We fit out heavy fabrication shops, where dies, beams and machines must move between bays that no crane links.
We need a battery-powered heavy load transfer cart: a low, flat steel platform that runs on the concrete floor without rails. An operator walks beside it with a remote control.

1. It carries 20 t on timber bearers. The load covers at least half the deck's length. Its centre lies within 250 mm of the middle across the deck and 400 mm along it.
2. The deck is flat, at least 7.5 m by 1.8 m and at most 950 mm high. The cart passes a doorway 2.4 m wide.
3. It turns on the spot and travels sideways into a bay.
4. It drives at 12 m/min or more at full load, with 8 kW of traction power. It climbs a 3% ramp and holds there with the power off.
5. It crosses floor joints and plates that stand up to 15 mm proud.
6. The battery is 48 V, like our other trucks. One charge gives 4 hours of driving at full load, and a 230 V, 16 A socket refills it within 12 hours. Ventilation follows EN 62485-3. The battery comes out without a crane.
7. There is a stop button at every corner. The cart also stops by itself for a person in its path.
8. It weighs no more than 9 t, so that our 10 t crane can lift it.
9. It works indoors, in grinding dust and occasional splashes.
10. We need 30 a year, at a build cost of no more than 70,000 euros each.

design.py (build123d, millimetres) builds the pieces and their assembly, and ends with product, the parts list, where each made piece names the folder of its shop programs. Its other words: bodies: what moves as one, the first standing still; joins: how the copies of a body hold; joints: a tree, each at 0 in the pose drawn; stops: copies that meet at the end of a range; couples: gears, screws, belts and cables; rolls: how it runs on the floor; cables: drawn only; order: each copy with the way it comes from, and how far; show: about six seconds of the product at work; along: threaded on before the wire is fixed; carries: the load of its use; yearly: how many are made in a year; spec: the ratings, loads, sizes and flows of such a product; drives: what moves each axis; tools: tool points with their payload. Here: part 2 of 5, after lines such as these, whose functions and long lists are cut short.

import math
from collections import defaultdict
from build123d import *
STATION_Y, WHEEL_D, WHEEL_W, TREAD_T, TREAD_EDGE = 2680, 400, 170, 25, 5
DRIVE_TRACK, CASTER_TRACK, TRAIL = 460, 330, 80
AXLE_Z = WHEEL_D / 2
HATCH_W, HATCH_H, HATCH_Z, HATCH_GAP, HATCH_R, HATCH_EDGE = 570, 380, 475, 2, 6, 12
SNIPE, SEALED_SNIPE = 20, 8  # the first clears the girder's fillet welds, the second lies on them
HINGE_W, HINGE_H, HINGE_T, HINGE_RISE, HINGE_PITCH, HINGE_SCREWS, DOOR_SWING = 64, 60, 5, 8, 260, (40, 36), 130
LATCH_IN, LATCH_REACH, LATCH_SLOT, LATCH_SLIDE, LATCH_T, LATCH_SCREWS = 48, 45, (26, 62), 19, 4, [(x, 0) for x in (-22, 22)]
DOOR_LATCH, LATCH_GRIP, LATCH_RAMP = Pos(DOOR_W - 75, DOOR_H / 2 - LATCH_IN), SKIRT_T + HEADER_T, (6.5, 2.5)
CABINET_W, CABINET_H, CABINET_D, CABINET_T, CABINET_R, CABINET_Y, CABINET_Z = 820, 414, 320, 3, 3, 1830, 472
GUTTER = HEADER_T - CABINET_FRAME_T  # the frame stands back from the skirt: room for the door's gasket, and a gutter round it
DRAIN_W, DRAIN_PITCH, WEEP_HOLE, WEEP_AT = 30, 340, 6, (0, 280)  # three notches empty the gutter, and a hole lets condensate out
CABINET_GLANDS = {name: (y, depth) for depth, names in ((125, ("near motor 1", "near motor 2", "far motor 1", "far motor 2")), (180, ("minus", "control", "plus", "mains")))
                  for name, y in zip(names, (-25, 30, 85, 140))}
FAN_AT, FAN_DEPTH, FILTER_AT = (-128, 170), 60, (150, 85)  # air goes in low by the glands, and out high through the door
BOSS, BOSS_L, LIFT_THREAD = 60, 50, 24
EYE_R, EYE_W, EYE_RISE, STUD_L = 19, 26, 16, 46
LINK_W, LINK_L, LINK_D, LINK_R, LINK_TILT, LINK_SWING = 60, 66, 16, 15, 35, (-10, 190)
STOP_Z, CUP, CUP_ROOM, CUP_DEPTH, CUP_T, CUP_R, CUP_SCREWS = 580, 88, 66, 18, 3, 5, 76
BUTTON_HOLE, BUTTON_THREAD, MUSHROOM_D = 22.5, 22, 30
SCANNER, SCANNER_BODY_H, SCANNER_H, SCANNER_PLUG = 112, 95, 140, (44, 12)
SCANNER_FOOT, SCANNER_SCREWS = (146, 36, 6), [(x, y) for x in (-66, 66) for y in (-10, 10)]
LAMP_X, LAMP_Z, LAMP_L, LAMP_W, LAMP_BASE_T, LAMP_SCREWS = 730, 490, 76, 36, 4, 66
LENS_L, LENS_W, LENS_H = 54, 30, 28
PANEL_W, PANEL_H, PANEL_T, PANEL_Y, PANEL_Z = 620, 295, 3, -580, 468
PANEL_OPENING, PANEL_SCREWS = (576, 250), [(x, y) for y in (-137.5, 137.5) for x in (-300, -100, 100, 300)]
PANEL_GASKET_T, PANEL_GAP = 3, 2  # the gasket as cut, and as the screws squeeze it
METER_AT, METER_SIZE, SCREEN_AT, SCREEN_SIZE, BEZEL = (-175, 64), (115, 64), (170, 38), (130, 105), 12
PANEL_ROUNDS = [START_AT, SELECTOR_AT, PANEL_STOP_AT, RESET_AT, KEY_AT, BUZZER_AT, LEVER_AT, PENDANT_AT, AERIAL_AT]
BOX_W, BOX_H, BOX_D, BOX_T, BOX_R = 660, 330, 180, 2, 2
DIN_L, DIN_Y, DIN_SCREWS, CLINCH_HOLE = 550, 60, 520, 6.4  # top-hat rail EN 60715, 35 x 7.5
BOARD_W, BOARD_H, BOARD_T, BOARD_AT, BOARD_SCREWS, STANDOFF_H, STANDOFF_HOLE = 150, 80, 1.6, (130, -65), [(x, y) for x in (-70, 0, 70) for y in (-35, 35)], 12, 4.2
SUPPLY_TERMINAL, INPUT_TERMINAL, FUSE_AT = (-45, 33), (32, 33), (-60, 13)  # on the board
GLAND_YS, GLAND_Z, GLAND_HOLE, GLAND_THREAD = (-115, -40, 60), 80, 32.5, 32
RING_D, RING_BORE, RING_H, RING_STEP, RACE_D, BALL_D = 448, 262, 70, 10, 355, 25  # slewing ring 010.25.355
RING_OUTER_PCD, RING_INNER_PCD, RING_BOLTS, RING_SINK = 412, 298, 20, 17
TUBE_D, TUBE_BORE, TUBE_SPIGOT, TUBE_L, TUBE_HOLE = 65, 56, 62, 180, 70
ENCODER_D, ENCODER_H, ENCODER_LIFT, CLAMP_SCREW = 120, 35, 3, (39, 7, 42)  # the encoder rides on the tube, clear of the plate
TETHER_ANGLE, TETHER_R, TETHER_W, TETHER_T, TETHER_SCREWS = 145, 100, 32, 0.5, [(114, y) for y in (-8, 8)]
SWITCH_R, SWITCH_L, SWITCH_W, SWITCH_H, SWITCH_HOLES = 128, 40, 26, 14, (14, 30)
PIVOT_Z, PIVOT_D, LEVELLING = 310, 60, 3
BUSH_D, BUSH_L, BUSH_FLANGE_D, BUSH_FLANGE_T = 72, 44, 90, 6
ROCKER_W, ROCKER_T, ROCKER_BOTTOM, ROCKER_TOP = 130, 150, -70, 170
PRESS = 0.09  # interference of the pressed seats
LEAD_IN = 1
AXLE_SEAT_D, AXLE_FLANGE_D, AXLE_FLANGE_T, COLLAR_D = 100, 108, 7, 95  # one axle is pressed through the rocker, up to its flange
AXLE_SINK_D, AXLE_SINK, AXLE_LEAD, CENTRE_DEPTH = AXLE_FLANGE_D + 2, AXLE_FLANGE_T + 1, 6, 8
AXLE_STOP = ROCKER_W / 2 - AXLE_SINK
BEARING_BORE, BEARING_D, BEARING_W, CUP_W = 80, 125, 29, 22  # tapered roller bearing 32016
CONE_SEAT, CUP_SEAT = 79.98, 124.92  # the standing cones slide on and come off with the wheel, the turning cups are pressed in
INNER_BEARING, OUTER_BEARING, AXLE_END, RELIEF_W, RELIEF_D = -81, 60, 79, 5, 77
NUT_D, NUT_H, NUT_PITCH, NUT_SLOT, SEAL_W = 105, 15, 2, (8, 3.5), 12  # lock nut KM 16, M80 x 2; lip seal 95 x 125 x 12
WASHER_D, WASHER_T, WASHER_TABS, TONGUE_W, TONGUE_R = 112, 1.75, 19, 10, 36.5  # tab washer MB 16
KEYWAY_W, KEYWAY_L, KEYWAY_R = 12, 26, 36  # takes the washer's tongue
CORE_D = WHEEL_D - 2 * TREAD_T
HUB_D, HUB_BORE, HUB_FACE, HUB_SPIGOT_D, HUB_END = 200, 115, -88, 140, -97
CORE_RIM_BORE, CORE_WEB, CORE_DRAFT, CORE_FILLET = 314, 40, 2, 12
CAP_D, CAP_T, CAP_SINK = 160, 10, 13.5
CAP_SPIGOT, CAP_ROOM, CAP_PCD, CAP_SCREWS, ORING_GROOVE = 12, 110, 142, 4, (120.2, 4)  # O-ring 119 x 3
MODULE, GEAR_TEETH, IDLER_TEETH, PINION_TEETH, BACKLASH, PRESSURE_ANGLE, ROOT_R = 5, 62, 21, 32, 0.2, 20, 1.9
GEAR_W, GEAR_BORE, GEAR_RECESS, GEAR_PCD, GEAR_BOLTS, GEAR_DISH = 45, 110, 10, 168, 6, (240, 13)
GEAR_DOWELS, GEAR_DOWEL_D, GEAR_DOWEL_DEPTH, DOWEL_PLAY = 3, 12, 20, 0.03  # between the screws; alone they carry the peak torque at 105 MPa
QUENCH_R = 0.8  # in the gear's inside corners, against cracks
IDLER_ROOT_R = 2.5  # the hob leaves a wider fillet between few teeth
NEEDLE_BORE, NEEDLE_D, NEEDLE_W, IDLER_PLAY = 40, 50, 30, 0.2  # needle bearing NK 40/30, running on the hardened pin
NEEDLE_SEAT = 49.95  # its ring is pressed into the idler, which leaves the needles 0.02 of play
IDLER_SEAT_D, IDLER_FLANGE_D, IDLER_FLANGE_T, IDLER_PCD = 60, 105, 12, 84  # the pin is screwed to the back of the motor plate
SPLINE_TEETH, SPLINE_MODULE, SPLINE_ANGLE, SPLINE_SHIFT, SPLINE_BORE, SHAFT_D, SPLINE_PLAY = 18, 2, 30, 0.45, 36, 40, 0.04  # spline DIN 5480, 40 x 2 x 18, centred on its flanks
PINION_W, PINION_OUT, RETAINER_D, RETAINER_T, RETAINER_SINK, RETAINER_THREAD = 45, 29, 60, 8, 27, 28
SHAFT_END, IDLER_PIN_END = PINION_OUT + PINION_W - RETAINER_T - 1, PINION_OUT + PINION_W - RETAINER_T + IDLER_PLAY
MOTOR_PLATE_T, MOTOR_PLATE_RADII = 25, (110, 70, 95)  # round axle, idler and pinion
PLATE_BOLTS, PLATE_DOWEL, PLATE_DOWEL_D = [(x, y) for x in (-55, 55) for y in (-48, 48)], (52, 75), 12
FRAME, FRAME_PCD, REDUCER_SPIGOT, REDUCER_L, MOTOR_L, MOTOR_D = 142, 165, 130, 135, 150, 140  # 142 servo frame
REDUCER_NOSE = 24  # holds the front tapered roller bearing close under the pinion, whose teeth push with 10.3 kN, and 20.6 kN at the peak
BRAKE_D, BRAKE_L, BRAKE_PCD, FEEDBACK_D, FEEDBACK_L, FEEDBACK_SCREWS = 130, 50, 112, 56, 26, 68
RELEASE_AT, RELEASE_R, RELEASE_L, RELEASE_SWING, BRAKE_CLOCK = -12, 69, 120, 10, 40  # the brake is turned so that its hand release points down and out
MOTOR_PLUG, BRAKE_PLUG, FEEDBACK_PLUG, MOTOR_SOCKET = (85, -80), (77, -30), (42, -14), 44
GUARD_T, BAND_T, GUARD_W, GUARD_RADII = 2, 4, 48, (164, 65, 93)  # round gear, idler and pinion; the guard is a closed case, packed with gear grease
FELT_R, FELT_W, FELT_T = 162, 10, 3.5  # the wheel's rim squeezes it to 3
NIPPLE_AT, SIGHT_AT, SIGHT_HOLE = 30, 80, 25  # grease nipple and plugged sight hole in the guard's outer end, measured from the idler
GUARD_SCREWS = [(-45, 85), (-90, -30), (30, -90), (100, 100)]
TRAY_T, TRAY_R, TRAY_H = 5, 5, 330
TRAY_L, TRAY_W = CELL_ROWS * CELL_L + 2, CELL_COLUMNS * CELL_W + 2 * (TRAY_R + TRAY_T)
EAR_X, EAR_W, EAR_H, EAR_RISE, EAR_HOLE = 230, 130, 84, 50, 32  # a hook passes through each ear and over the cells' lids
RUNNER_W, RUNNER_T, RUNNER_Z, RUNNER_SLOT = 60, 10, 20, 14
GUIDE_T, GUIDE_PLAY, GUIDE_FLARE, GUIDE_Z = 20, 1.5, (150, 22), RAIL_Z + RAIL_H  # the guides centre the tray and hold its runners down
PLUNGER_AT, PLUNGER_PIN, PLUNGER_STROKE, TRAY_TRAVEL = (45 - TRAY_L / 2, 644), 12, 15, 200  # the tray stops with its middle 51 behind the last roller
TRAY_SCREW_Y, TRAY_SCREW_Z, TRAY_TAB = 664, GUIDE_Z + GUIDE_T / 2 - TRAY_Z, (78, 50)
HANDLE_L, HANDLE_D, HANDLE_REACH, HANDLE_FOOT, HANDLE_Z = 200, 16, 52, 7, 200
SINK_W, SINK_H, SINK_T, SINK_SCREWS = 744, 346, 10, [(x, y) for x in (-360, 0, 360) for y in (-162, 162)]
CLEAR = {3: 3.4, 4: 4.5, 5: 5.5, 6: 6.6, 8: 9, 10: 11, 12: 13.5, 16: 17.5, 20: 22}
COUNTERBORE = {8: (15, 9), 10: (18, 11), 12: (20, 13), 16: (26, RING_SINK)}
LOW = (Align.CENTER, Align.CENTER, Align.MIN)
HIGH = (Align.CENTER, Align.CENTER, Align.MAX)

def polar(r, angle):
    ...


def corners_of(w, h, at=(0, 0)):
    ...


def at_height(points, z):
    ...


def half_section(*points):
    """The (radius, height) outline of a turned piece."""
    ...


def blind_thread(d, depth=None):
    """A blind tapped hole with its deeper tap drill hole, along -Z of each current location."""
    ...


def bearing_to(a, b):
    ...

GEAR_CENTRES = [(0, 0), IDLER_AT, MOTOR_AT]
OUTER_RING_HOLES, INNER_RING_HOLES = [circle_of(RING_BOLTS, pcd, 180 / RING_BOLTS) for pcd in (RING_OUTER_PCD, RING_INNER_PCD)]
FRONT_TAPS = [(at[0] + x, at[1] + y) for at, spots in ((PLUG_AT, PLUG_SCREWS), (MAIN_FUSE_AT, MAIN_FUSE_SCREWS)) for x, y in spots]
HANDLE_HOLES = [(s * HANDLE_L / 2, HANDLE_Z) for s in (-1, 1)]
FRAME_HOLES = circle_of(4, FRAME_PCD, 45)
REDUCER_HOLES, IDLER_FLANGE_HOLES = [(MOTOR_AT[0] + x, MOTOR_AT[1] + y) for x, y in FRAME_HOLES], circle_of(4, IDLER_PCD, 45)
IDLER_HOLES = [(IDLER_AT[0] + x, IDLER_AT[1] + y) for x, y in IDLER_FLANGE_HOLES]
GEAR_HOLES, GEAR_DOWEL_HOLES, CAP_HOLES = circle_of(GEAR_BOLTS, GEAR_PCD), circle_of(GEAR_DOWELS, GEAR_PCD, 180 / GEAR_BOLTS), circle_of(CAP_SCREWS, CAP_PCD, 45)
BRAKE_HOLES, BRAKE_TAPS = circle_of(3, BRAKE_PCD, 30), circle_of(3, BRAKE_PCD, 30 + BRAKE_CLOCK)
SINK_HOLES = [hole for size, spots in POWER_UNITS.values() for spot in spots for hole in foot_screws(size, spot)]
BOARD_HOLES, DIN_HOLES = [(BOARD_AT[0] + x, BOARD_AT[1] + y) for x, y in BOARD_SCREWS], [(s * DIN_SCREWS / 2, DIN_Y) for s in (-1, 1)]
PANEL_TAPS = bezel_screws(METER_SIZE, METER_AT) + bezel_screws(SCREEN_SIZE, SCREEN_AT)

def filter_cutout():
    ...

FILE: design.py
def make_pivot_bush():
    with BuildPart() as bush:
        Cylinder((BUSH_D + PRESS) / 2, BUSH_L, align=HIGH)
        Cylinder(BUSH_FLANGE_D / 2, BUSH_FLANGE_T, align=LOW)
        Hole(PIVOT_D / 2)
        rims = bush.edges().filter_by(GeomType.CIRCLE).group_by(Axis.Z)
        chamfer(rims[0] + rims[-1], LEAD_IN)
    return bush.part


def rocker_outline(stock=0):
    """The rocker's side, about the axle; stock is left on the ends and the top, which are milled."""
    with BuildSketch() as outline, Locations((0, ROCKER_BOTTOM)):
        Rectangle(ROCKER_W + 2 * stock, ROCKER_TOP - ROCKER_BOTTOM + stock, align=(Align.CENTER, Align.MIN))
    return outline.sketch


def make_rocker():
    ends = [Plane((side * ROCKER_W / 2, 0, 0), x_dir=(0, 0, -side), z_dir=(side, 0, 0)) for side in (1, -1)]
    with BuildPart() as rocker:
        extrude(rocker_outline(), ROCKER_T / 2, both=True)
        with Locations((0, PIVOT_Z - AXLE_Z, ROCKER_T / 2), Location((0, PIVOT_Z - AXLE_Z, -ROCKER_T / 2), (180, 0, 0))):
            CounterSinkHole(BUSH_D / 2, BUSH_D / 2 + LEAD_IN, ROCKER_T, 90)
        with Locations(ends[0]):
            Hole(AXLE_SINK_D / 2, AXLE_SINK)
        with Locations(ends[0].offset(-AXLE_SINK)):
            CounterSinkHole(AXLE_SEAT_D / 2, AXLE_SEAT_D / 2 + LEAD_IN, ROCKER_W, 90)
        with Locations(*ends):
            with Locations(*PLATE_BOLTS):
                blind_thread(12)
            with Locations(PLATE_DOWEL):
                Hole((PLATE_DOWEL_D + 0.1) / 2, 20)
    return rocker.part


# ---------------------------------------------------------------- axle and wheel

def axle_stations(track):
    """From the axle's middle: the bearing shoulder, the start of the thread, and the end."""
    return [track / 2 + z for z in (INNER_BEARING, OUTER_BEARING - 1, AXLE_END)]


def axle(track):
    """A press seat with its flange in the middle; at each end a collar for motor plate and seal, the bearing seat, the thread and a centre hole."""
    press_seat, collar, seat, thread = (AXLE_SEAT_D + PRESS) / 2, COLLAR_D / 2, CONE_SEAT / 2, BEARING_BORE / 2
    (shoulder, relief, end), face = axle_stations(track), AXLE_STOP + AXLE_FLANGE_T
    journal = [(collar, shoulder - 3), (collar - 1, shoulder), (seat, shoulder), (seat, relief - RELIEF_W), (RELIEF_D / 2, relief - RELIEF_W), (RELIEF_D / 2, relief), (thread, relief),
               (thread, end - 2), (thread - 2, end), (CENTRE_DEPTH * math.tan(math.radians(30)), end), (0, end - CENTRE_DEPTH)]
    middle = [(collar, -face), (press_seat, AXLE_LEAD - face), (press_seat, AXLE_STOP), (AXLE_FLANGE_D / 2, AXLE_STOP), (AXLE_FLANGE_D / 2, face), (collar, face)]
    with BuildPart() as shaft:
        revolve(half_section(*[(r, -z) for r, z in reversed(journal)], *middle, *journal), Axis.Z)
        with BuildSketch(Plane.YZ.offset(KEYWAY_R)), GridLocations(0, 2 * end, 1, 2):
            SlotOverall(2 * KEYWAY_L, KEYWAY_W, rotation=90)
        extrude(amount=thread - KEYWAY_R, mode=Mode.SUBTRACT)
    return shaft.part


def make_drive_axle():
    return axle(DRIVE_TRACK)


def make_caster_axle():
    return axle(CASTER_TRACK)


def core_pocket(stock=0):
    """The cast hollow on the wheel's inner side; stock carries it on past the faces that are turned."""
    floor, mouth, slope = WHEEL_W / 2 - CORE_WEB, HUB_FACE - stock - 1, math.tan(math.radians(CORE_DRAFT))
    hub, rim = (lambda z: HUB_D / 2 + slope * (z - HUB_FACE)), (lambda z: CORE_RIM_BORE / 2 - slope * (z - HUB_FACE))
    with BuildSketch(Plane.XZ) as section:
        Polygon((hub(mouth), mouth), (rim(mouth), mouth), (rim(floor), floor), (hub(floor), floor), align=None)
        fillet(section.vertices().group_by(Axis.Y)[-1], CORE_FILLET)
    return section.sketch


def make_wheel_core():
    side, seat, spigot = WHEEL_W / 2, CUP_SEAT / 2, HUB_SPIGOT_D / 2 - 0.03
    inner, outer, step = INNER_BEARING + BEARING_W, OUTER_BEARING - BEARING_W, (HUB_D + CORE_RIM_BORE) / 4
    with BuildPart() as core:
        revolve(half_section((seat + LEAD_IN, HUB_END), (spigot - LEAD_IN, HUB_END), (spigot, HUB_END + LEAD_IN), (spigot, HUB_FACE), (step, HUB_FACE), (step, -side), (CORE_D / 2, -side),
                             (CORE_D / 2, side), (seat + LEAD_IN, side), (seat, side - 2), (seat, outer), (HUB_BORE / 2, outer), (HUB_BORE / 2, inner), (seat, inner), (seat, HUB_END + 2)), Axis.Z)
        revolve(core_pocket(), Axis.Z, mode=Mode.SUBTRACT)
        with Locations(*at_height(CAP_HOLES, side)):
            blind_thread(6)
        with Locations(*[Location((x, y, HUB_FACE), (180, 0, 0)) for x, y in GEAR_HOLES]):
            blind_thread(12)
        with Locations(*[Location((x, y, HUB_FACE), (180, 0, 0)) for x, y in GEAR_DOWEL_HOLES]):
            Hole(GEAR_DOWEL_D / 2, GEAR_DOWEL_DEPTH + 3)
    return core.part


def make_tread():
    with BuildPart() as tread:
        Cylinder(WHEEL_D / 2, WHEEL_W)
        chamfer(tread.edges().filter_by(GeomType.CIRCLE), TREAD_EDGE)
        Hole(CORE_D / 2)
    return tread.part


def make_hub_cap():
    spigot, (groove_d, groove_w) = CUP_SEAT / 2 - 0.05, ORING_GROOVE
    with BuildPart() as cap:
        revolve(half_section((0, 0), (CAP_ROOM / 2, 0), (CAP_ROOM / 2, -CAP_SPIGOT), (spigot - LEAD_IN, -CAP_SPIGOT), (spigot, LEAD_IN - CAP_SPIGOT), (spigot, 0),
                             (CAP_D / 2, 0), (CAP_D / 2, CAP_T - 2), (CAP_D / 2 - 2, CAP_T), (0, CAP_T)), Axis.Z)
        with BuildSketch(Plane.XY.offset(-CAP_SPIGOT / 2)):
            Circle(BEARING_D / 2)
            Circle(groove_d / 2, mode=Mode.SUBTRACT)
        extrude(amount=groove_w / 2, both=True, mode=Mode.SUBTRACT)
        with Locations(*at_height(CAP_HOLES, CAP_T)):
            CounterSinkHole(CLEAR[6] / 2, CAP_SINK / 2, counter_sink_angle=90)
    return cap.part


# ---------------------------------------------------------------- final drive

def involute(base, r):
    """The degrees by which the involute of a base circle has turned at a radius."""
    slope = math.acos(min(base / r, 1))
    return math.degrees(math.tan(slope) - slope)


def spur_outline(teeth, root_r=ROOT_R):
    """Involute teeth, the first on the X axis."""
    pitch = MODULE * teeth / 2
    base, tip, root = pitch * math.cos(math.radians(PRESSURE_ANGLE)), pitch + MODULE, pitch - 1.25 * MODULE
    half = lambda r: 90 / teeth - math.degrees(BACKLASH / 2 / pitch) + involute(base, pitch) - involute(base, r)
    foot = root + root_r
    radii, toe = [foot + (tip - foot) * f for f in (0, 0.08, 0.2, 0.45, 0.7, 1)], half(foot) + math.degrees(root_r / root)
    with BuildLine() as tooth:
        for s in (-1, 1):
            Spline(*[polar(r, s * half(r)) for r in radii])
            RadiusArc(polar(foot, s * half(foot)), polar(root, s * toe), s * root_r)
        ThreePointArc(polar(tip, -half(tip)), polar(tip, 0), polar(tip, half(tip)))
        ThreePointArc(polar(root, toe), polar(root, 180 / teeth), polar(root, 360 / teeth - toe))
    with BuildSketch() as outline:
        make_face([edge.rotate(Axis.Z, 360 * k / teeth) for k in range(teeth) for edge in tooth.edges()])
    return outline.sketch


def make_wheel_gear():
    with BuildPart() as gear:
        extrude(spur_outline(GEAR_TEETH), GEAR_W, dir=(0, 0, 1))
        with Locations((0, 0, GEAR_W)):
            Hole(GEAR_BORE / 2)
            Hole(HUB_SPIGOT_D / 2, GEAR_RECESS)
        chamfer(gear.faces().sort_by(Axis.Z)[-1].inner_wires().edges(), LEAD_IN)
        Hole(GEAR_DISH[0] / 2, GEAR_DISH[1])
        inside = [e for e in gear.edges().filter_by(GeomType.CIRCLE) if (round(2 * e.radius), round(e.arc_center.Z)) in (GEAR_DISH, (HUB_SPIGOT_D, GEAR_W - GEAR_RECESS))]
        fillet(inside, QUENCH_R)
        with Locations(*GEAR_HOLES):
            Hole(CLEAR[12] / 2)
        with Locations(*GEAR_DOWEL_HOLES):
            Hole((GEAR_DOWEL_D + DOWEL_PLAY) / 2)
    return gear.part


def spline_outline(tip, play=0):
    """The involute teeth of the reducer's output shaft, or with play the gaps in the pinion."""
    pitch, root, angle = SPLINE_MODULE * SPLINE_TEETH / 2, SPLINE_BORE / 2 - 0.1 * SPLINE_MODULE, math.radians(SPLINE_ANGLE)
    base, thickness = pitch * math.cos(angle), SPLINE_MODULE * (math.pi / 2 + 2 * SPLINE_SHIFT * math.tan(angle)) + play
    half = lambda r: math.degrees(thickness / 2 / pitch) + involute(base, pitch) - involute(base, r)
    with BuildLine() as tooth:
        for s in (-1, 1):
            ThreePointArc(*[polar(r, s * half(r)) for r in (root, (root + tip) / 2, tip)])
        ThreePointArc(polar(tip, -half(tip)), polar(tip, 0), polar(tip, half(tip)))
        ThreePointArc(polar(root, half(root)), polar(root, 180 / SPLINE_TEETH), polar(root, 360 / SPLINE_TEETH - half(root)))
    with BuildSketch() as outline:
        make_face([edge.rotate(Axis.Z, 360 * k / SPLINE_TEETH) for k in range(SPLINE_TEETH) for edge in tooth.edges()])
    return outline.sketch


def make_pinion():
    with BuildPart() as pinion:
        extrude(spur_outline(PINION_TEETH), PINION_W, dir=(0, 0, 1))
        with Locations(Rot(180, 0, 0)):
            CounterSinkHole(SPLINE_BORE / 2, SHAFT_D / 2 + LEAD_IN, counter_sink_angle=90)
        with Locations((0, 0, PINION_W)):
            Hole(RETAINER_D / 2 + 1, RETAINER_T)
        extrude(spline_outline(SHAFT_D / 2, SPLINE_PLAY), PINION_W, dir=(0, 0, 1), mode=Mode.SUBTRACT)
    return pinion.part


def make_idler():
    with BuildPart() as idler:
        extrude(spur_outline(IDLER_TEETH, IDLER_ROOT_R), PINION_W, dir=(0, 0, 1))
        with Locations(Rot(180, 0, 0)):
            CounterSinkHole(NEEDLE_SEAT / 2, NEEDLE_SEAT / 2 + LEAD_IN, counter_sink_angle=90)
        with Locations((0, 0, PINION_W)):
            Hole(RETAINER_D / 2 + 1, RETAINER_T)
    return idler.part


def make_idler_pin():
    """Its seat stands out of the motor plate as the idler's thrust face; a retainer closes its end."""
    flange, seat, journal = IDLER_FLANGE_D / 2, (IDLER_SEAT_D - DOWEL_PLAY) / 2, (NEEDLE_BORE - DOWEL_PLAY) / 2
    with BuildPart() as pin:
        revolve(half_section((0, -IDLER_FLANGE_T), (flange - LEAD_IN, -IDLER_FLANGE_T), (flange, LEAD_IN - IDLER_FLANGE_T), (flange, 0), (seat, 0), (seat, PINION_OUT - LEAD_IN),
                             (seat - LEAD_IN, PINION_OUT), (journal, PINION_OUT), (journal, IDLER_PIN_END - LEAD_IN), (journal - LEAD_IN, IDLER_PIN_END), (0, IDLER_PIN_END)), Axis.Z)
        fillet([e for e in pin.edges().filter_by(GeomType.CIRCLE) if (e.radius, e.arc_center.Z) == (journal, PINION_OUT)], QUENCH_R)
        with Locations(*IDLER_FLANGE_HOLES):
            Hole(CLEAR[10] / 2)
        with Locations((0, 0, IDLER_PIN_END)):
            blind_thread(12, RETAINER_THREAD)
    return pin.part


def make_pinion_retainer():
    with BuildPart() as washer:
        Cylinder(RETAINER_D / 2, RETAINER_T, align=LOW)
        with Locations((0, 0, RETAINER_T)):
            CounterSinkHole(CLEAR[12] / 2, RETAINER_SINK / 2, counter_sink_angle=90)
    return washer.part


def belt_straights(radii, centres=GEAR_CENTRES):
    """The tangents round gear, idler and pinion, anticlockwise: the start, the end and the outward direction of each."""
    straights = []
    for a in range(len(centres)):
        b = (a + 1) % len(centres)
        normal = bearing_to(centres[a], centres[b]) - math.degrees(math.acos((radii[a] - radii[b]) / math.dist(centres[a], centres[b])))
        straights.append((*[Vector(centres[k]) + Vector(polar(radii[k], normal)) for k in (a, b)], normal))
    return straights


def belt_outline(radii, wall=0, centres=GEAR_CENTRES):
    """Runs round the gears like a belt."""
    straights = belt_straights([r + wall for r in radii], centres)
    with BuildSketch() as outline:
        with BuildLine():
            for (start, end, normal), (following, _, _) in zip(straights, straights[1:] + straights[:1]):
                Line(start, end)
                TangentArc(end, following, tangent=polar(1, normal + 90))
        make_face()
    return outline.sketch


def make_motor_plate():
    with BuildPart() as plate:
        extrude(belt_outline(MOTOR_PLATE_RADII), MOTOR_PLATE_T, dir=(0, 0, 1))
        for at, d in zip(GEAR_CENTRES, (COLLAR_D + 0.06, IDLER_SEAT_D, REDUCER_SPIGOT)):
            with Locations(at):
                Hole(d / 2)
        for size, holes in ((12, PLATE_BOLTS), (10, REDUCER_HOLES)):
            with Locations(*at_height(holes, MOTOR_PLATE_T)):
                CounterBoreHole(CLEAR[size] / 2, COUNTERBORE[size][0] / 2, COUNTERBORE[size][1])
        with Locations(*IDLER_HOLES):
            Hole(10 / 2)
        with Locations(PLATE_DOWEL):
            Hole(PLATE_DOWEL_D / 2)
        with Locations(*at_height(GUARD_SCREWS, MOTOR_PLATE_T)):
            blind_thread(6)
    return plate.part


GUARD_STRAIGHTS = belt_straights([r + BAND_T for r in GUARD_RADII])
GUARD_END = Pos(GUARD_STRAIGHTS[1][0]) * Pos(0, 0, GUARD_W / 2) * Rot(0, 0, GUARD_STRAIGHTS[1][2]) * Plane.YZ.location  # on the band, where it leaves the idler for the pinion
NIPPLE_PLACE, SIGHT_PLACE = GUARD_END * Pos(NIPPLE_AT, 0), GUARD_END * Pos(SIGHT_AT, 0)


def make_guard_back():
    """Its larger hole passes over pinion and idler."""
    with BuildPart() as back:
        extrude(belt_outline(GUARD_RADII, BAND_T), GUARD_T, dir=(0, 0, 1))
        Hole(COLLAR_D / 2 + 2)
        tips = [MODULE * (teeth + 2) / 2 for teeth in (IDLER_TEETH, PINION_TEETH)]
        extrude(belt_outline(tips, 2, GEAR_CENTRES[1:]), GUARD_T, dir=(0, 0, 1), mode=Mode.SUBTRACT)
        with Locations(*GUARD_SCREWS):
            Hole(CLEAR[6] / 2)
    return back.part


def make_guard_band():
    with BuildPart() as band:
        extrude(belt_outline(GUARD_RADII, BAND_T), GUARD_W, dir=(0, 0, 1))
        extrude(belt_outline(GUARD_RADII), GUARD_W, dir=(0, 0, 1), mode=Mode.SUBTRACT)
        for place, d in ((NIPPLE_PLACE, 10), (SIGHT_PLACE, SIGHT_HOLE)):
            with Locations(place):
                Hole(d / 2, 2 * BAND_T)
    return band.part


def make_guard_cap():
    """Closes the guard toward the wheel; the gear passes through its hole."""
    with BuildPart() as cap:
        extrude(belt_outline(GUARD_RADII, FELT_R + FELT_W - GUARD_RADII[0]), GUARD_T, dir=(0, 0, 1))
        Hole(FELT_R)
    return cap.part


def make_guard_seal():
    """A felt ring that runs on the turned side of the wheel's rim: it keeps grease in and grit out."""
    with BuildPart() as seal:
        Cylinder(FELT_R + FELT_W, FELT_T, align=LOW)
        Hole(FELT_R)
    return seal.part


# ---------------------------------------------------------------- battery tray and electrical housings

def lifting_ears():
    """The two ears of one side of the tray, standing on the X axis."""
    with BuildSketch() as ear:
        Trapezoid(EAR_W, EAR_H, 70, align=(Align.CENTER, Align.MIN))
        fillet(ear.vertices().group_by(Axis.Y)[-1], 25)
        with Locations((0, EAR_RISE)):
            Circle(EAR_HOLE / 2, mode=Mode.SUBTRACT)
    with BuildSketch() as pair, GridLocations(2 * EAR_X, 0, 2, 1):
        add(ear.sketch)
    return pair.sketch


def u_section(plane, width, height, radius, t):
    """Two walls folded up from a base, which lies on the plane's X axis."""
    with BuildSketch(plane) as section:
        RectangleRounded(width, 2 * height, radius + t, align=(Align.CENTER, Align.MIN))
        with Locations((0, t)):
            RectangleRounded(width - 2 * t, 2 * height, radius, align=(Align.CENTER, Align.MIN), mode=Mode.SUBTRACT)
        Rectangle(width, height, align=(Align.CENTER, Align.MIN), mode=Mode.INTERSECT)
    return section.sketch


def make_tray_body():
    with BuildPart() as tray:
        extrude(u_section(Plane.YZ, TRAY_W, TRAY_H, TRAY_R, TRAY_T), TRAY_L / 2, both=True)
        for y in (TRAY_W / 2, TRAY_T - TRAY_W / 2):
            extrude(Pos(0, y, TRAY_H) * Plane.XZ.location * lifting_ears(), TRAY_T)
    return tray.part


def make_tray_back():
    with BuildPart() as wall:
        with BuildSketch():
            Rectangle(TRAY_W, TRAY_H, align=(Align.CENTER, Align.MIN))
        extrude(amount=TRAY_T)
    return wall.part


def make_tray_front():  # its two tabs, above the tray's floor, come home against the guides and are bolted to them
    with BuildPart() as wall:
        with BuildSketch():
            Rectangle(TRAY_W, TRAY_H, align=(Align.CENTER, Align.MIN))
            with Locations((0, RUNNER_Z)):
                RectangleRounded(TRAY_W + 2 * TRAY_TAB[0], TRAY_TAB[1], 6, align=(Align.CENTER, Align.MIN))
            with Locations(*[(s * TRAY_SCREW_Y, TRAY_SCREW_Z) for s in (-1, 1)]):
                SlotCenterToCenter(2 * GUIDE_PLAY, CLEAR[10], mode=Mode.SUBTRACT)
        extrude(amount=TRAY_T)
        for d, spots in ((5, FRONT_TAPS), (6, HANDLE_HOLES)):
            with Locations(*spots):
                Hole(d / 2)
    return wall.part


def make_tray_runner():  # runs under the guide; the end of its slot meets the plunger and stops the tray before it can tip
    with BuildPart() as runner:
        with BuildSketch() as outline:
            Rectangle(TRAY_L, RUNNER_W, align=(Align.CENTER, Align.MIN))
            chamfer(outline.vertices().group_by(Axis.X)[-1].sort_by(Axis.Y)[-1], SNIPE)
            with Locations((PLUNGER_AT[0] + (TRAY_TRAVEL - RUNNER_SLOT + PLUNGER_PIN) / 2, PLUNGER_AT[1] - TRAY_W / 2)):
                SlotOverall(TRAY_TRAVEL + RUNNER_SLOT, RUNNER_SLOT, mode=Mode.SUBTRACT)
        extrude(amount=RUNNER_T)
    return runner.part


def make_heat_sink_plate():
    with BuildPart() as plate:
        with BuildSketch():
            RectangleRounded(SINK_W, SINK_H, 6)
        extrude(amount=SINK_T)
        with Locations(*SINK_SCREWS):
            Hole(CLEAR[5] / 2)
        with Locations(*SINK_HOLES):
            Hole(6 / 2)
    return plate.part


def cabinet_wall(y, depth):
    """A place on the outside of the cabinet's end wall that faces the middle of the cart."""
    return Location((CABINET_W / 2, y, depth), (0, 90, 0))


def make_cabinet_body():  # back and both ends
    with BuildPart() as body:
        extrude(u_section(Plane.XZ, CABINET_W, CABINET_D, CABINET_R, CABINET_T), CABINET_H / 2, both=True)
        with Locations(*SINK_SCREWS):
            Hole(CLINCH_HOLE / 2)
        with Locations(*[cabinet_wall(*spot) for spot in CABINET_GLANDS.values()]):
            Hole(GLAND_HOLE / 2, CABINET_T)
        extrude(cabinet_wall(*FAN_AT) * filter_cutout(), -CABINET_T, mode=Mode.SUBTRACT)
    return body.part


def make_cabinet_plate():  # the top
    with BuildPart() as plate:
        with BuildSketch() as outline:
            Rectangle(CABINET_W, CABINET_D, align=(Align.CENTER, Align.MIN))
            fillet(outline.vertices().group_by(Axis.Y)[0], CABINET_R + CABINET_T)
        extrude(amount=CABINET_T)
    return plate.part


def make_cabinet_floor():
    with BuildPart() as floor:
        add(make_cabinet_plate())
        with Locations((0, CABINET_D)), GridLocations(DRAIN_PITCH, 0, 3, 1):
            Box(DRAIN_W, 2 * GUTTER, 2 * CABINET_T, mode=Mode.SUBTRACT)
        with Locations(WEEP_AT):
            Hole(WEEP_HOLE / 2)
    return floor.part

def make_control_box():  # four walls folded up from the back; the welds that close its corners are left out
    outer = BOX_R + BOX_T
    with BuildPart() as box:
        for plane, width, length in ((Plane.XZ, BOX_W, BOX_H), (Plane.YZ, BOX_H, BOX_W)):
            extrude(u_section(plane, width, BOX_D, BOX_R, BOX_T), length / 2 - outer, both=True)
        with Locations(*DIN_HOLES):
            Hole(CLINCH_HOLE / 2)
        with Locations(*BOARD_HOLES):
            Hole(STANDOFF_HOLE / 2)
        with Locations(*[Location((BOX_W / 2, y, GLAND_Z), (0, 90, 0)) for y in GLAND_YS], Location((-BOX_W / 2, GLAND_YS[-1], GLAND_Z), (0, 90, 0))):
            Hole(GLAND_HOLE / 2, outer)
    return box.part


def make_control_panel():
    with BuildPart() as panel:
        with BuildSketch():
            RectangleRounded(PANEL_W, PANEL_H, 3)
            for at, (w, h) in ((METER_AT, METER_SIZE), (SCREEN_AT, SCREEN_SIZE)):
                with Locations(at):
                    RectangleRounded(w - 2 * BEZEL, h - 2 * BEZEL, 2, mode=Mode.SUBTRACT)
        extrude(amount=PANEL_T)
        with Locations(*PANEL_ROUNDS):
            Hole(BUTTON_HOLE / 2)
        with Locations(*PANEL_SCREWS):
            Hole(CLEAR[5] / 2)
        with Locations(*PANEL_TAPS):
            Hole(3 / 2)
    return panel.part


def make_panel_gasket():  # EPDM foam, stuck on the back of the control panel
    with BuildPart() as gasket:
        with BuildSketch():
            RectangleRounded(PANEL_W, PANEL_H, 3)
            RectangleRounded(*PANEL_OPENING, HATCH_R, mode=Mode.SUBTRACT)
        extrude(amount=PANEL_GASKET_T)
        with Locations(*PANEL_SCREWS):
            Hole(CLEAR[5] / 2)
    return gasket.part


def make_driver_board():  # switches the four brakes and the lamps
    with BuildPart() as board:
        with BuildSketch():
            Rectangle(BOARD_W, BOARD_H)
        extrude(amount=BOARD_T)
        with Locations(*BOARD_SCREWS):
            Hole(3.2 / 2)
        with Locations(FUSE_AT):  # peg of the fuse holder
            Hole(2.7 / 2)
    return board.part


def make_stop_cup():
    with BuildPart() as cup:
        with BuildSketch():
            RectangleRounded(CUP, CUP, CUP_R)
        extrude(amount=CUP_T)
        with BuildSketch():
            RectangleRounded(CUP_ROOM + 2 * CUP_T, CUP_ROOM + 2 * CUP_T, CUP_R + CUP_T)
        extrude(amount=-CUP_DEPTH - CUP_T)
        with BuildSketch(Plane.XY.offset(-CUP_DEPTH)):
            RectangleRounded(CUP_ROOM, CUP_ROOM, CUP_R)
        extrude(amount=CUP_DEPTH + CUP_T, mode=Mode.SUBTRACT)
        Hole(BUTTON_HOLE / 2)
        with Locations(*corners_of(CUP_SCREWS, CUP_SCREWS)):
            Hole(CLEAR[4] / 2)
    return cup.part


# ---------------------------------------------------------------- bought: fasteners

CAP_HEADS = {4: (7, 3), 5: (8.5, 4), 6: (10, 5), 8: (13, 6), 10: (16, 8), 12: (18, 10), 16: (24, 14), 20: (30, 17)}  # ISO 4762: head, key
BUTTON_HEADS = {3: (5.7, 1.65, 2), 4: (7.6, 2.2, 2.5), 5: (9.5, 2.75, 3), 6: (10.5, 3.3, 4)}  # ISO 7380: head, height, key
COUNTERSUNK_KEYS = {6: 4, 12: 8}  # ISO 10642


def hexagon(across_flats, z=0):
    with BuildSketch(Plane.XY.offset(z)) as outline:
        RegularPolygon(across_flats / 2, 6, major_radius=False)
    return outline.sketch


def make_cap_screw(d, length):
    head, key = CAP_HEADS[d]
    with BuildPart() as screw:
        revolve(half_section((0, -length), (d / 2 - 0.5, -length), (d / 2, 0.5 - length), (d / 2, 0), (head / 2, 0), (head / 2, 0.9 * d), (head / 2 - 0.1 * d, d), (0, d)), Axis.Z)
        extrude(hexagon(key, d), -0.55 * d, mode=Mode.SUBTRACT)
    return screw.part


def make_button_screw(d, length):
    head, height, key = BUTTON_HEADS[d]
    with BuildPart() as screw:
        with BuildSketch(Plane.XZ):
            with BuildLine():
                Polyline((0.22 * head, height), (0, height), (0, -length), (0.42 * d, -length), (d / 2, 0.08 * d - length), (d / 2, 0), (head / 2, 0), (head / 2, 0.15 * height))
                RadiusArc((head / 2, 0.15 * height), (0.22 * head, height), -0.6 * head)
            make_face()
        revolve(axis=Axis.Z)
        extrude(hexagon(key, height), -0.65 * height, mode=Mode.SUBTRACT)
    return screw.part


def make_countersunk_screw(d, length):
    head = 1.12 * d
    with BuildPart() as screw:
        revolve(half_section((0, -length), (0.4 * d, -length), (d / 2, 0.1 * d - length), (d / 2, d / 2 - head), (head, 0), (0, 0)), Axis.Z)
        extrude(hexagon(COUNTERSUNK_KEYS[d]), -0.44 * d, mode=Mode.SUBTRACT)
    return screw.part


def make_dowel(d, length):
    with BuildPart() as pin:
        Cylinder(d / 2, length, align=LOW)
        chamfer(pin.edges().filter_by(GeomType.CIRCLE), d / 10)
    return pin.part


def make_clinch_nut():
    with BuildPart() as nut:
        Cylinder(8.7 / 2, 2, align=LOW)
        Cylinder(CLINCH_HOLE / 2, 0.9, align=HIGH)
        Hole(5 / 2)
    return nut.part


def make_standoff():
    with BuildPart() as standoff:
        Cylinder(STANDOFF_HOLE / 2, STANDOFF_H, align=LOW)
        Hole(3 / 2)
    return standoff.part


def make_nylon_nut():  # ISO 7040, M6
    with BuildPart() as nut:
        extrude(hexagon(10), 5.2)
        Cylinder(4.7, 7, align=LOW)
        Hole(6 / 2)
    return nut.part


def make_grease_nipple():  # DIN 71412 A, M10 x 1
    with BuildPart() as nipple:
        revolve(half_section((0, -6), (5, -6), (5, 4), (2.5, 5), (2.5, 8), (3.25, 9.5), (2, 12), (0, 12)), Axis.Z)
        extrude(hexagon(11), 4)
    return nipple.part


def make_blanking_plug():  # its hollow shank snaps behind the guard's band
    shank, barb, bore = SIGHT_HOLE / 2, SIGHT_HOLE / 2 + 0.5, SIGHT_HOLE / 2 - 1.5
    with BuildPart() as plug:
        revolve(half_section((0, 0), (bore, 0), (bore, -BAND_T - 4), (shank - 0.7, -BAND_T - 4), (barb, -BAND_T - 0.5), (shank, -BAND_T), (shank, 0), (16, 0), (16, 3), (0, 3)), Axis.Z)
    return plug.part


# ---------------------------------------------------------------- bought: door and tray fittings

def hinge_half(hand, knuckles):
    """A leaf on z = 0 with its knuckles, each (middle, length), along Y."""
    with BuildPart() as half:
        with Locations((hand * (HINGE_W / 4 + HINGE_RISE / 2), 0)):
            Box(HINGE_W / 2 - HINGE_RISE, HINGE_H, HINGE_T, align=LOW)
        for y, length in knuckles:
            with Locations(Location((0, y, HINGE_RISE), (90, 0, 0))):
                Cylinder(HINGE_RISE - 1, length)
            with Locations((hand * (HINGE_RISE / 2 + 1), y, 1)):
                Box(HINGE_RISE + 2, length, HINGE_T - 1, align=LOW)
        with Locations(Location((0, 0, HINGE_RISE), (90, 0, 0))):
            Cylinder(3 if hand < 0 else 3.05, HINGE_H, mode=Mode.ADD if hand < 0 else Mode.SUBTRACT)
        with Locations(*[(hand * HINGE_SCREWS[0] / 2, s * HINGE_SCREWS[1] / 2) for s in (-1, 1)]):
            Hole(CLEAR[6] / 2)
    return half.part


def make_hinge_leaf():
    return hinge_half(-1, [(s * 3 / 8 * HINGE_H, HINGE_H / 4) for s in (-1, 1)])


def make_hinge_wing():
    return hinge_half(1, [(0, HINGE_H / 2 - 0.2)])


def make_latch_plate():
    with BuildPart() as plate:
        with BuildSketch(), Locations((0, -2)):
            RectangleRounded(60, LATCH_SLOT[1] + 14, 8)
        extrude(amount=LATCH_T)
        Cylinder(LATCH_SLOT[0] / 2 - 1, LATCH_GRIP - 0.1, align=HIGH)
        Hole(6.05)
        with Locations(*LATCH_SCREWS):
            Hole(CLEAR[5] / 2)
    return plate.part


def make_latch_cam():
    """Cam, spindle and wing knob; shut, the cam points along Y and lies behind the frame. Its ramp draws the door in."""
    foot = -LATCH_GRIP - LATCH_T
    with BuildPart() as cam:
        with BuildSketch(Plane.XY.offset(foot)), Locations((0, (LATCH_REACH - 9) / 2)):
            SlotOverall(LATCH_REACH + 9, 18, rotation=90)
        extrude(amount=LATCH_T)
        bearing_face = cam.faces().sort_by(Axis.Z)[-1]
        chamfer(bearing_face.edges(), *LATCH_RAMP, reference=bearing_face)
        revolve(half_section((0, foot), (6, foot), (6, LATCH_T + 0.1), (12, LATCH_T + 0.1), (12, LATCH_T + 8), (0, LATCH_T + 8)), Axis.Z)
        with BuildSketch(Plane.XY.offset(LATCH_T + 8)):
            SlotOverall(50, 9, rotation=90)
        extrude(amount=16)
    return cam.part


def make_plunger_body():
    with BuildPart() as body:
        Cylinder(20 / 2, GUIDE_T, align=HIGH)
        extrude(hexagon(22), 10)
        Hole(PLUNGER_PIN / 2 + 0.05)
    return body.part


def make_plunger_pin():
    tip, r = -GUIDE_T - PLUNGER_STROKE, PLUNGER_PIN / 2
    with BuildPart() as pin:
        revolve(half_section((0, tip), (r - 1, tip), (r, tip + 1), (r, 10), (10, 10), (10, 22), (16.5, 27), (16.5, 35), (13, 38), (0, 38)), Axis.Z)
    return pin.part


def make_tray_handle():
    half = HANDLE_L / 2 - HANDLE_D - 2
    with BuildPart() as handle:
        with BuildLine(Plane.XZ) as path:
            FilletPolyline((-half, 0), (-half, HANDLE_REACH - HANDLE_D / 2), (half, HANDLE_REACH - HANDLE_D / 2), (half, 0), radius=HANDLE_D)
        with BuildSketch(), Locations((-half, 0)):
            Circle(HANDLE_D / 2)
        sweep(path=path.wire())
        with BuildSketch(), GridLocations(HANDLE_L / 2 + half, 0, 2, 1):
            SlotCenterToCenter(HANDLE_L / 2 - half, HANDLE_D + 6)
        extrude(amount=HANDLE_FOOT)
        with GridLocations(HANDLE_L, 0, 2, 1):
            Hole(CLEAR[6] / 2)
    return handle.part


# ---------------------------------------------------------------- bought: bearings and seals

def make_bearing_cone():
    """Inner ring with its rollers; its back face is at z = 0."""
    with BuildPart() as cone:
        revolve(half_section((BEARING_BORE / 2, 1), (BEARING_BORE / 2 + 1, 0), (50, 0), (50, 3), (59.9, 4.5), (54.4, 26), (46, 26), (46, BEARING_W), (BEARING_BORE / 2, BEARING_W)), Axis.Z)
    return cone.part


def make_bearing_cup():
    with BuildPart() as cup:
        revolve(half_section((59.3, BEARING_W - CUP_W), (BEARING_D / 2, BEARING_W - CUP_W), (BEARING_D / 2, BEARING_W - 1), (BEARING_D / 2 - 1, BEARING_W), (53.7, BEARING_W)), Axis.Z)
    return cup.part


def make_needle_bearing():  # its ring with the rollers
    with BuildPart() as bearing:
        Cylinder(NEEDLE_D / 2, NEEDLE_W, align=LOW)
        chamfer(bearing.edges().filter_by(GeomType.CIRCLE), 0.3)
        Hole(NEEDLE_BORE / 2)
    return bearing.part


def make_lip_seal():
    lip, seat = COLLAR_D / 2, BEARING_D / 2
    with BuildPart() as seal:
        revolve(half_section((lip + 2, 0), (seat, 0), (seat, SEAL_W), (seat - 3, SEAL_W), (seat - 3, 3), (lip + 5, 3), (lip + 3, SEAL_W - 1), (lip, SEAL_W - 3), (lip, SEAL_W - 4)), Axis.Z)
    return seal.part


def make_lock_nut():
    with BuildPart() as nut:
        revolve(half_section((BEARING_BORE / 2, 0), (COLLAR_D / 2, 0), (NUT_D / 2, 3), (NUT_D / 2, NUT_H), (BEARING_BORE / 2, NUT_H)), Axis.Z)
        with PolarLocations(NUT_D / 2, 4):
            Box(2 * NUT_SLOT[1], NUT_SLOT[0], NUT_H, align=LOW, mode=Mode.SUBTRACT)
    return nut.part


def make_tab_washer():
    """Its tongue lies in the axle's keyway; once the bearings are set, one tab is knocked into a slot of the nut from the front."""
    tab, slot_floor = NUT_SLOT[0] - 0.5, NUT_D / 2 - NUT_SLOT[1]
    with BuildPart() as washer:
        with BuildSketch():
            Circle(COLLAR_D / 2)
            for k in range(WASHER_TABS):
                Rectangle(WASHER_D / 2 if k else slot_floor + 1, tab, rotation=360 * k / WASHER_TABS, align=(Align.MIN, Align.CENTER))
            Circle(BEARING_BORE / 2 + 0.1, mode=Mode.SUBTRACT)
            with Locations((TONGUE_R, 0)):
                Rectangle(6, TONGUE_W, align=(Align.MIN, Align.CENTER))
        extrude(amount=WASHER_T)
        with Locations((slot_floor + 0.5, 0)):
            Box(WASHER_T, tab, WASHER_D / 2 - slot_floor, align=(Align.MIN, Align.CENTER, Align.MIN))
    return washer.part


def make_o_ring():
    with BuildPart() as ring:
        Torus((119 + 3) / 2, 3 / 2)
    return ring.part


def make_inner_ring():
    """The slewing ring's inner race with its row of balls."""
    with BuildPart() as ring:
        with BuildSketch(Plane.XZ):
            with Locations((RING_BORE / 2, 0)):
                Rectangle((RACE_D - RING_BORE) / 2 - 1.5, RING_H - RING_STEP, align=Align.MIN)
            with Locations((RACE_D / 2, RING_H / 2)):
                Circle(BALL_D / 2)
        revolve(axis=Axis.Z)
        with Locations(*at_height(INNER_RING_HOLES, RING_H - RING_STEP)):
            CounterBoreHole(CLEAR[16] / 2, COUNTERBORE[16][0] / 2, RING_SINK)
    return ring.part


def make_outer_ring():
    with BuildPart() as ring:
        with BuildSketch(Plane.XZ):
            with Locations((RACE_D / 2 + 1.5, RING_STEP)):
                Rectangle((RING_D - RACE_D) / 2 - 1.5, RING_H - RING_STEP, align=Align.MIN)
            with Locations((RACE_D / 2, RING_H / 2)):
                Circle(BALL_D / 2 + 0.05, mode=Mode.SUBTRACT)
        revolve(axis=Axis.Z)
        with Locations(*OUTER_RING_HOLES):
            Hole(16 / 2)
        with Locations(*[Location((0, s * RING_D / 2, RING_H / 2), (90, 0, 0)) for s in (-1, 1)]):  # grease nipples
            Cylinder(4, 28)
    return ring.part


# ---------------------------------------------------------------- bought: geared brake motor

def frame_flange(z):
    with BuildSketch(Plane.XY.offset(z)) as outline:
        Rectangle(FRAME, FRAME)
        chamfer(outline.vertices(), 10)
    return outline.sketch


def make_reducer_case():
    with BuildPart() as case:
        Cylinder(MOTOR_D / 2, REDUCER_L, align=HIGH)
        Cylinder(REDUCER_SPIGOT / 2 - 0.03, REDUCER_NOSE, align=LOW)
        extrude(frame_flange(0), -20)
        extrude(frame_flange(-REDUCER_L), 20)
        revolve(half_section((0, REDUCER_NOSE), (0, -REDUCER_L), (55, -REDUCER_L), (55, 5 - REDUCER_L), (22.55, 5 - REDUCER_L), (22.55, -110), (55, -110), (55, -30), (27.55, -30),
                             (27.55, REDUCER_NOSE)), Axis.Z, mode=Mode.SUBTRACT)
        with Locations(*FRAME_HOLES):
            Hole(10 / 2, 20)
        with Locations(*at_height(FRAME_HOLES, -REDUCER_L)):
            Hole(8 / 2, 20)
    return case.part


def make_reducer_output():
    """Planet carrier and splined output shaft."""
    with BuildPart() as shaft:
        revolve(half_section((0, -69.9), (54, -69.9), (54, -30.1), (27.5, -30.1), (27.5, PINION_OUT), (0, PINION_OUT)), Axis.Z)
        extrude(spline_outline(SHAFT_D / 2 - 0.1 * SPLINE_MODULE), SHAFT_END, dir=(0, 0, 1))
        with Locations((0, 0, SHAFT_END)):
            Hole(12 / 2, 28)
    return shaft.part


def motor_shaft_end(z, play=0):
    """The motor's 22 mm shaft with its driving flat."""
    with BuildSketch(Plane.XY.offset(z)) as outline:
        Circle(11 + play)
        with Locations((9 + play, 0)):
            Rectangle(22, 22, align=(Align.MIN, Align.CENTER), mode=Mode.SUBTRACT)
    return outline.sketch


def make_reducer_input():
    """Sun shaft and first stage."""
    with BuildPart() as sun:
        revolve(half_section((0, -129), (22.5, -129), (22.5, -109.9), (50, -109.9), (50, -70.1), (0, -70.1)), Axis.Z)
        extrude(motor_shaft_end(-129, 0.01), 38, mode=Mode.SUBTRACT)
    return sun.part


def make_motor_case():
    top, along = MOTOR_PLUG
    with BuildPart() as case:
        Cylinder(MOTOR_D / 2, MOTOR_L, align=HIGH)
        Cylinder(55 - 0.03, 4, align=LOW)
        extrude(frame_flange(0), -14)
        with Locations(Location((0, 0, along), (-90, 0, 0))):  # terminal box
            Box(56, 56, top + 15, align=LOW)
        with Locations(Location((0, top, along), (0, -90, 0))):  # power socket
            Cylinder(13, MOTOR_SOCKET, align=LOW)
        revolve(half_section((0, 4), (0, -MOTOR_L), (12.55, -MOTOR_L), (12.55, 16 - MOTOR_L), (64, 16 - MOTOR_L), (64, -16), (12.55, -16), (12.55, 4)), Axis.Z, mode=Mode.SUBTRACT)
        with Locations(*FRAME_HOLES):
            Hole(CLEAR[8] / 2, 14)
        with Locations(*at_height(BRAKE_TAPS, -MOTOR_L)):
            Hole(6 / 2, 13)
    return case.part


def make_motor_stator():
    with BuildPart() as stator, Locations((0, 0, -MOTOR_L / 2)):
        Cylinder(64, 80)
        Cylinder(58, 112)
        Hole(41)
    return stator.part


def make_motor_rotor():
    with BuildPart() as rotor:
        with Locations((0, 0, -MOTOR_L / 2)):
            Cylinder(40, 80)
            Cylinder(16, MOTOR_L - 32.2)
            Cylinder(12.5, MOTOR_L)
        extrude(motor_shaft_end(0), 42)
        extrude(hexagon(20, -MOTOR_L), -12)
        with Locations((0, 0, -MOTOR_L)):
            Cylinder(5, BRAKE_L + 18, align=HIGH)
    return rotor.part


def make_brake_magnet():
    """Coil housing; springs inside press the armature on the disc when the coil is off."""
    top, along = BRAKE_PLUG
    with BuildPart() as magnet:
        Cylinder(BRAKE_D / 2, BRAKE_L, align=HIGH)
        with Locations(Location((0, 0, along), (-90, 0, 0))):
            Cylinder(7, top, align=LOW)
        with Locations(Location((0, 0, RELEASE_AT), (0, 90, 0))):  # trunnions of the release lever
            Cylinder(7, 2 * RELEASE_R - 0.2)
            Cylinder(4, 2 * RELEASE_R + 12)
        Hole(48, 16.5)
        Hole(13)
        with Locations(*BRAKE_HOLES):
            Hole(CLEAR[6] / 2)
        with Locations((0, 0, -BRAKE_L)), GridLocations(FEEDBACK_SCREWS, 0, 2, 1):
            Hole(4 / 2, 10)
    return magnet.part


def make_release_lever():
    """A stirrup that draws the armature off the disc for as long as it is held; it has no catch, and the brake's springs pull it back."""
    with BuildPart() as lever:
        with BuildSketch():
            Circle(RELEASE_R + 5)
            Circle(RELEASE_R, mode=Mode.SUBTRACT)
            Rectangle(RELEASE_L, 2 * RELEASE_L, align=(Align.MIN, Align.CENTER), mode=Mode.INTERSECT)
            with GridLocations(0, 2 * RELEASE_R + 5, 1, 2):
                Rectangle(8, 5, align=(Align.MAX, Align.CENTER))
        extrude(amount=7, both=True)
        with Locations(Rot(90, 0, 0)):
            Cylinder(4.05, 2 * RELEASE_L, mode=Mode.SUBTRACT)
            Cylinder(7.1, 2 * RELEASE_R, mode=Mode.SUBTRACT)
        with Locations(Location((RELEASE_L, 0, 0), (0, 90, 0))):
            Cylinder(5, RELEASE_L - RELEASE_R - 2, align=HIGH)
            Cylinder(10, 35, align=HIGH)
    return lever.part


def make_brake_armature():
    with BuildPart() as armature, Locations((0, 0, -16.5)):
        Cylinder(47.9, 8, align=LOW)
        Hole(16)
    return armature.part


def make_brake_disc():
    with BuildPart() as disc:
        with Locations((0, 0, -0.1)):
            Cylinder(46, 8.3, align=HIGH)
        extrude(hexagon(20.04), -12, mode=Mode.SUBTRACT)
    return disc.part


def make_motor_encoder():
    top, along = FEEDBACK_PLUG
    with BuildPart() as body:
        Cylinder(FEEDBACK_D / 2, FEEDBACK_L, align=HIGH)
        with BuildSketch():
            SlotCenterToCenter(FEEDBACK_SCREWS, 12)
        extrude(amount=-4)
        with Locations(Location((0, 0, along), (-90, 0, 0))):
            Cylinder(7, top, align=LOW)
        revolve(half_section((0, 0), (0, -21), (9.05, -21), (9.05, -12), (23, -12), (23, -8), (9.05, -8), (9.05, 0)), Axis.Z, mode=Mode.SUBTRACT)
        with GridLocations(FEEDBACK_SCREWS, 0, 2, 1):
            Hole(CLEAR[4] / 2)
    return body.part


def make_encoder_disc():
    with BuildPart() as disc, Locations((0, 0, -10)):
        Cylinder(9, 16)
        Cylinder(22, 2)
        Hole(5)
    return disc.part


# ---------------------------------------------------------------- bought: sensors, lamps and lifting points

def make_swivel_encoder():
    with BuildPart() as body:
        Cylinder(ENCODER_D / 2, ENCODER_H, align=LOW)
        with Locations(Location((0, 0, ENCODER_H / 2 + 4), (0, -90, 0))):
            Cylinder(8, ENCODER_D / 2 + 16, align=LOW)
        Hole(40.05)
        with Locations((0, 0, ENCODER_H / 2)):
            Cylinder(50.05, 10.2, mode=Mode.SUBTRACT)
    return body.part


def make_encoder_tether():
    """The encoder's spring torque arm: stiff round the axis, while its upright gives to run-out and its top to end play."""
    top, root, toe, t = ENCODER_LIFT + ENCODER_H, ENCODER_D / 2 - 12, TETHER_R + 24, TETHER_T
    with BuildPart() as arm:
        with BuildSketch(Plane.XZ):
            Polygon((root, top), (TETHER_R, top), (TETHER_R, 0), (toe, 0), (toe, t), (TETHER_R + t, t), (TETHER_R + t, top + t), (root, top + t), align=None)
        extrude(amount=TETHER_W / 2, both=True)
        with Locations(*TETHER_SCREWS):
            Hole(CLEAR[5] / 2)
    return arm.part


def make_encoder_sleeve():  # with its slit clamping collar
    with BuildPart() as sleeve:
        revolve(half_section((TUBE_D / 2, 2), (40, 2), (40, ENCODER_H / 2 - 5), (50, ENCODER_H / 2 - 5), (50, ENCODER_H / 2 + 5), (40, ENCODER_H / 2 + 5), (40, ENCODER_H + 1),
                             (45, ENCODER_H + 1), (45, ENCODER_H + 13), (TUBE_D / 2, ENCODER_H + 13)), Axis.Z)
        with Locations((0, 0, ENCODER_H + 1)):
            Box(50, 2, 12, align=(Align.MIN, Align.CENTER, Align.MIN), mode=Mode.SUBTRACT)
        with Locations(Location(CLAMP_SCREW, (-90, 0, 0))):
            Cylinder(4, 30, align=LOW, mode=Mode.SUBTRACT)
            Cylinder(CLEAR[4] / 2, CLAMP_SCREW[1], align=HIGH, mode=Mode.SUBTRACT)
            Hole(4 / 2)
    return sleeve.part


def make_limit_switch():
    with BuildPart() as switch:
        Box(SWITCH_L, SWITCH_W, SWITCH_H, align=(Align.MIN, Align.CENTER, Align.MIN))
        with Locations((SWITCH_L - 5, 8, SWITCH_H)):
            Cylinder(4, 6, align=LOW)
        with Locations(*[(x, 0) for x in SWITCH_HOLES]):
            Hole(CLEAR[5] / 2)
    return switch.part


def make_scanner_body():
    """Its mount lies on z = 0, and its plug stands out behind the ledge; on the cart it hangs upside down."""
    with BuildPart() as body:
        with BuildSketch():
            RectangleRounded(SCANNER_FOOT[0], SCANNER_FOOT[1], 6)
        extrude(amount=SCANNER_FOOT[2])
        with BuildSketch():
            Circle(SCANNER / 2)
            Rectangle(SCANNER, SCANNER / 2, align=(Align.CENTER, Align.MAX))
        extrude(amount=SCANNER_BODY_H)
        with Locations((0, -SCANNER_PLUG[0])):
            Cylinder(7, SCANNER_PLUG[1], align=HIGH)
        with Locations(*SCANNER_SCREWS):
            Hole(CLEAR[6] / 2)
    return body.part


def make_scanner_head():
    with BuildPart() as head:
        revolve(half_section((0, SCANNER_BODY_H), (44, SCANNER_BODY_H), (52, SCANNER_H - 12), (52, SCANNER_H - 3), (49, SCANNER_H), (0, SCANNER_H)), Axis.Z)
    return head.part


def make_lamp_base():
    with BuildPart() as base:
        with BuildSketch():
            SlotOverall(LAMP_L, LAMP_W, rotation=90)
        extrude(amount=LAMP_BASE_T)
        with GridLocations(0, LAMP_SCREWS, 1, 2):
            Hole(CLEAR[3] / 2)
    return base.part


def make_lamp_lens():
    with BuildPart() as lens:
        with BuildSketch(Plane.XY.offset(LAMP_BASE_T)):
            RectangleRounded(LENS_W, LENS_L, 13)
        extrude(amount=LENS_H, taper=4)
        fillet(lens.edges().group_by(Axis.Z)[-1], 9)
    return lens.part


def make_lifting_eye():
    with BuildPart() as eye:
        Cylinder(LIFT_THREAD / 2, STUD_L, align=HIGH)
        Cylinder(26, 6, align=LOW)
        with BuildSketch(Plane.YZ):
            with Locations((0, EYE_RISE)):
                Circle(EYE_R)
            Rectangle(2 * EYE_R, EYE_RISE, align=(Align.CENTER, Align.MIN))
            with Locations((0, EYE_RISE)):
                Circle(LINK_D / 2 + 0.3, mode=Mode.SUBTRACT)
            Rectangle(LINK_W, LINK_W, align=(Align.CENTER, Align.MAX), mode=Mode.SUBTRACT)
        extrude(amount=EYE_W / 2, both=True)
        fillet(eye.edges().filter_by(GeomType.CIRCLE).filter_by(lambda e: abs(e.radius - EYE_R) < 0.01), 5)
    return eye.part


def make_lifting_link():
    """Hangs toward -Y from its straight bar on the X axis."""
    half, low = LINK_W / 2, LINK_W / 2 - LINK_L
    with BuildPart() as link:
        with BuildLine() as path:
            FilletPolyline((-half, low), (-half, 0), (half, 0), (half, low), radius=LINK_R)
            ThreePointArc((half, low), (0, -LINK_L), (-half, low))
        with BuildSketch(Plane.XZ.offset(-low)), Locations((-half, 0)):
            Circle(LINK_D / 2)
        sweep(path=path.wire())
    return link.part


# ---------------------------------------------------------------- bought: controls; 22 mm fittings to IEC 60947-5-1

def fitting(*head, reach=14):
    """A panel fitting: its head outside on z = 0, its threaded barrel through the hole."""
    return half_section((0, -reach), (BUTTON_THREAD / 2, -reach), (BUTTON_THREAD / 2, 0), *head)


def make_stop_button():
    with BuildPart() as button:
        revolve(fitting((14, 0), (14, 5), (9, 6), (9, 12), (MUSHROOM_D / 2, 13), (MUSHROOM_D / 2, 21), (0, 21)), Axis.Z)
        fillet(button.edges().sort_by(Axis.Z)[-1], 4)
    return button.part


def make_push_button():
    with BuildPart() as button:
        revolve(fitting((14.5, 0), (14.5, 7), (13, 9), (11, 9), (11, 11), (0, 11)), Axis.Z)
    return button.part


def make_start_button():
    with BuildPart() as button:
        revolve(fitting((12, 0), (12, 8), (0, 9)), Axis.Z)
        with BuildSketch():
            RectangleRounded(38, 38, 4)
        extrude(amount=5)
    return button.part


def make_rotary_switch():
    with BuildPart() as switch:
        revolve(fitting((14.5, 0), (14.5, 6), (12, 8), (0, 8)), Axis.Z)
        Box(6, 24, 18, align=LOW)
    return switch.part


def make_key_switch():  # with its key in
    with BuildPart() as switch:
        revolve(fitting((14.5, 0), (14.5, 6), (12, 8), (8, 8), (8, 10), (0, 10)), Axis.Z)
        with BuildSketch(Plane.YZ):
            Rectangle(8, 16, align=(Align.CENTER, Align.MIN))
            with Locations((0, 22)):
                RectangleRounded(22, 18, 6)
            with Locations((0, 26)):
                Circle(2, mode=Mode.SUBTRACT)
        extrude(amount=1.25, both=True)
    return switch.part


def make_buzzer():
    with BuildPart() as buzzer:
        revolve(fitting((13, 0), (13, 6), (11, 8), (4, 8), (4, 5), (0, 5)), Axis.Z)
    return buzzer.part


def make_main_switch():
    with BuildPart() as switch:
        revolve(fitting((14, 0), (14, 8), (0, 8)), Axis.Z)
        with BuildSketch(Plane.XY.offset(8)) as lever:
            Polygon((-9, 10), (-15, -72), (15, -72), (9, 10), align=None)
            fillet(lever.vertices(), 6)
        extrude(amount=8)
    return switch.part


def make_pendant_socket():
    with BuildPart() as socket:
        revolve(fitting((17, 0), (17, 8), (15, 10), (0, 10)), Axis.Z)
        with BuildSketch():
            RectangleRounded(44, 60, 5)
        extrude(amount=4)
    return socket.part


def make_aerial():
    with BuildPart() as aerial:
        with BuildLine(Plane.YZ) as path:
            FilletPolyline((0, 0), (0, 32), (-65, 32), radius=10)
        with BuildSketch():
            Circle(5)
        sweep(path=path.wire())
        revolve(fitting((13, 0), (13, 3), (7, 5), (0, 5)), Axis.Z)
    return aerial.part


def make_charging_inlet():
    with BuildPart() as inlet:
        revolve(fitting((14, 0), (14, 3), (12, 3), (12, 11), (10, 13), (0, 13)), Axis.Z)
    return inlet.part


def make_isolator_knob():
    with BuildPart() as knob:
        revolve(fitting((26, 0), (26, 4), (16, 6), (16, 10), (0, 10)), Axis.Z)
        with BuildSketch():
            SlotOverall(48, 10, rotation=90)
        extrude(amount=18)
    return knob.part


def switch_block(w, h, depth):
    """Screws onto a fitting's barrel behind the panel, and carries its terminals."""
    with BuildPart() as block:
        Cylinder(14.5, 8, align=HIGH)
        with BuildSketch(Plane.XY.offset(-8)):
            RectangleRounded(w, h, 3)
        extrude(amount=8 - depth)
        Hole(BUTTON_THREAD / 2, 14)
    return block.part


def make_contact_block():
    return switch_block(28, 34, 42)
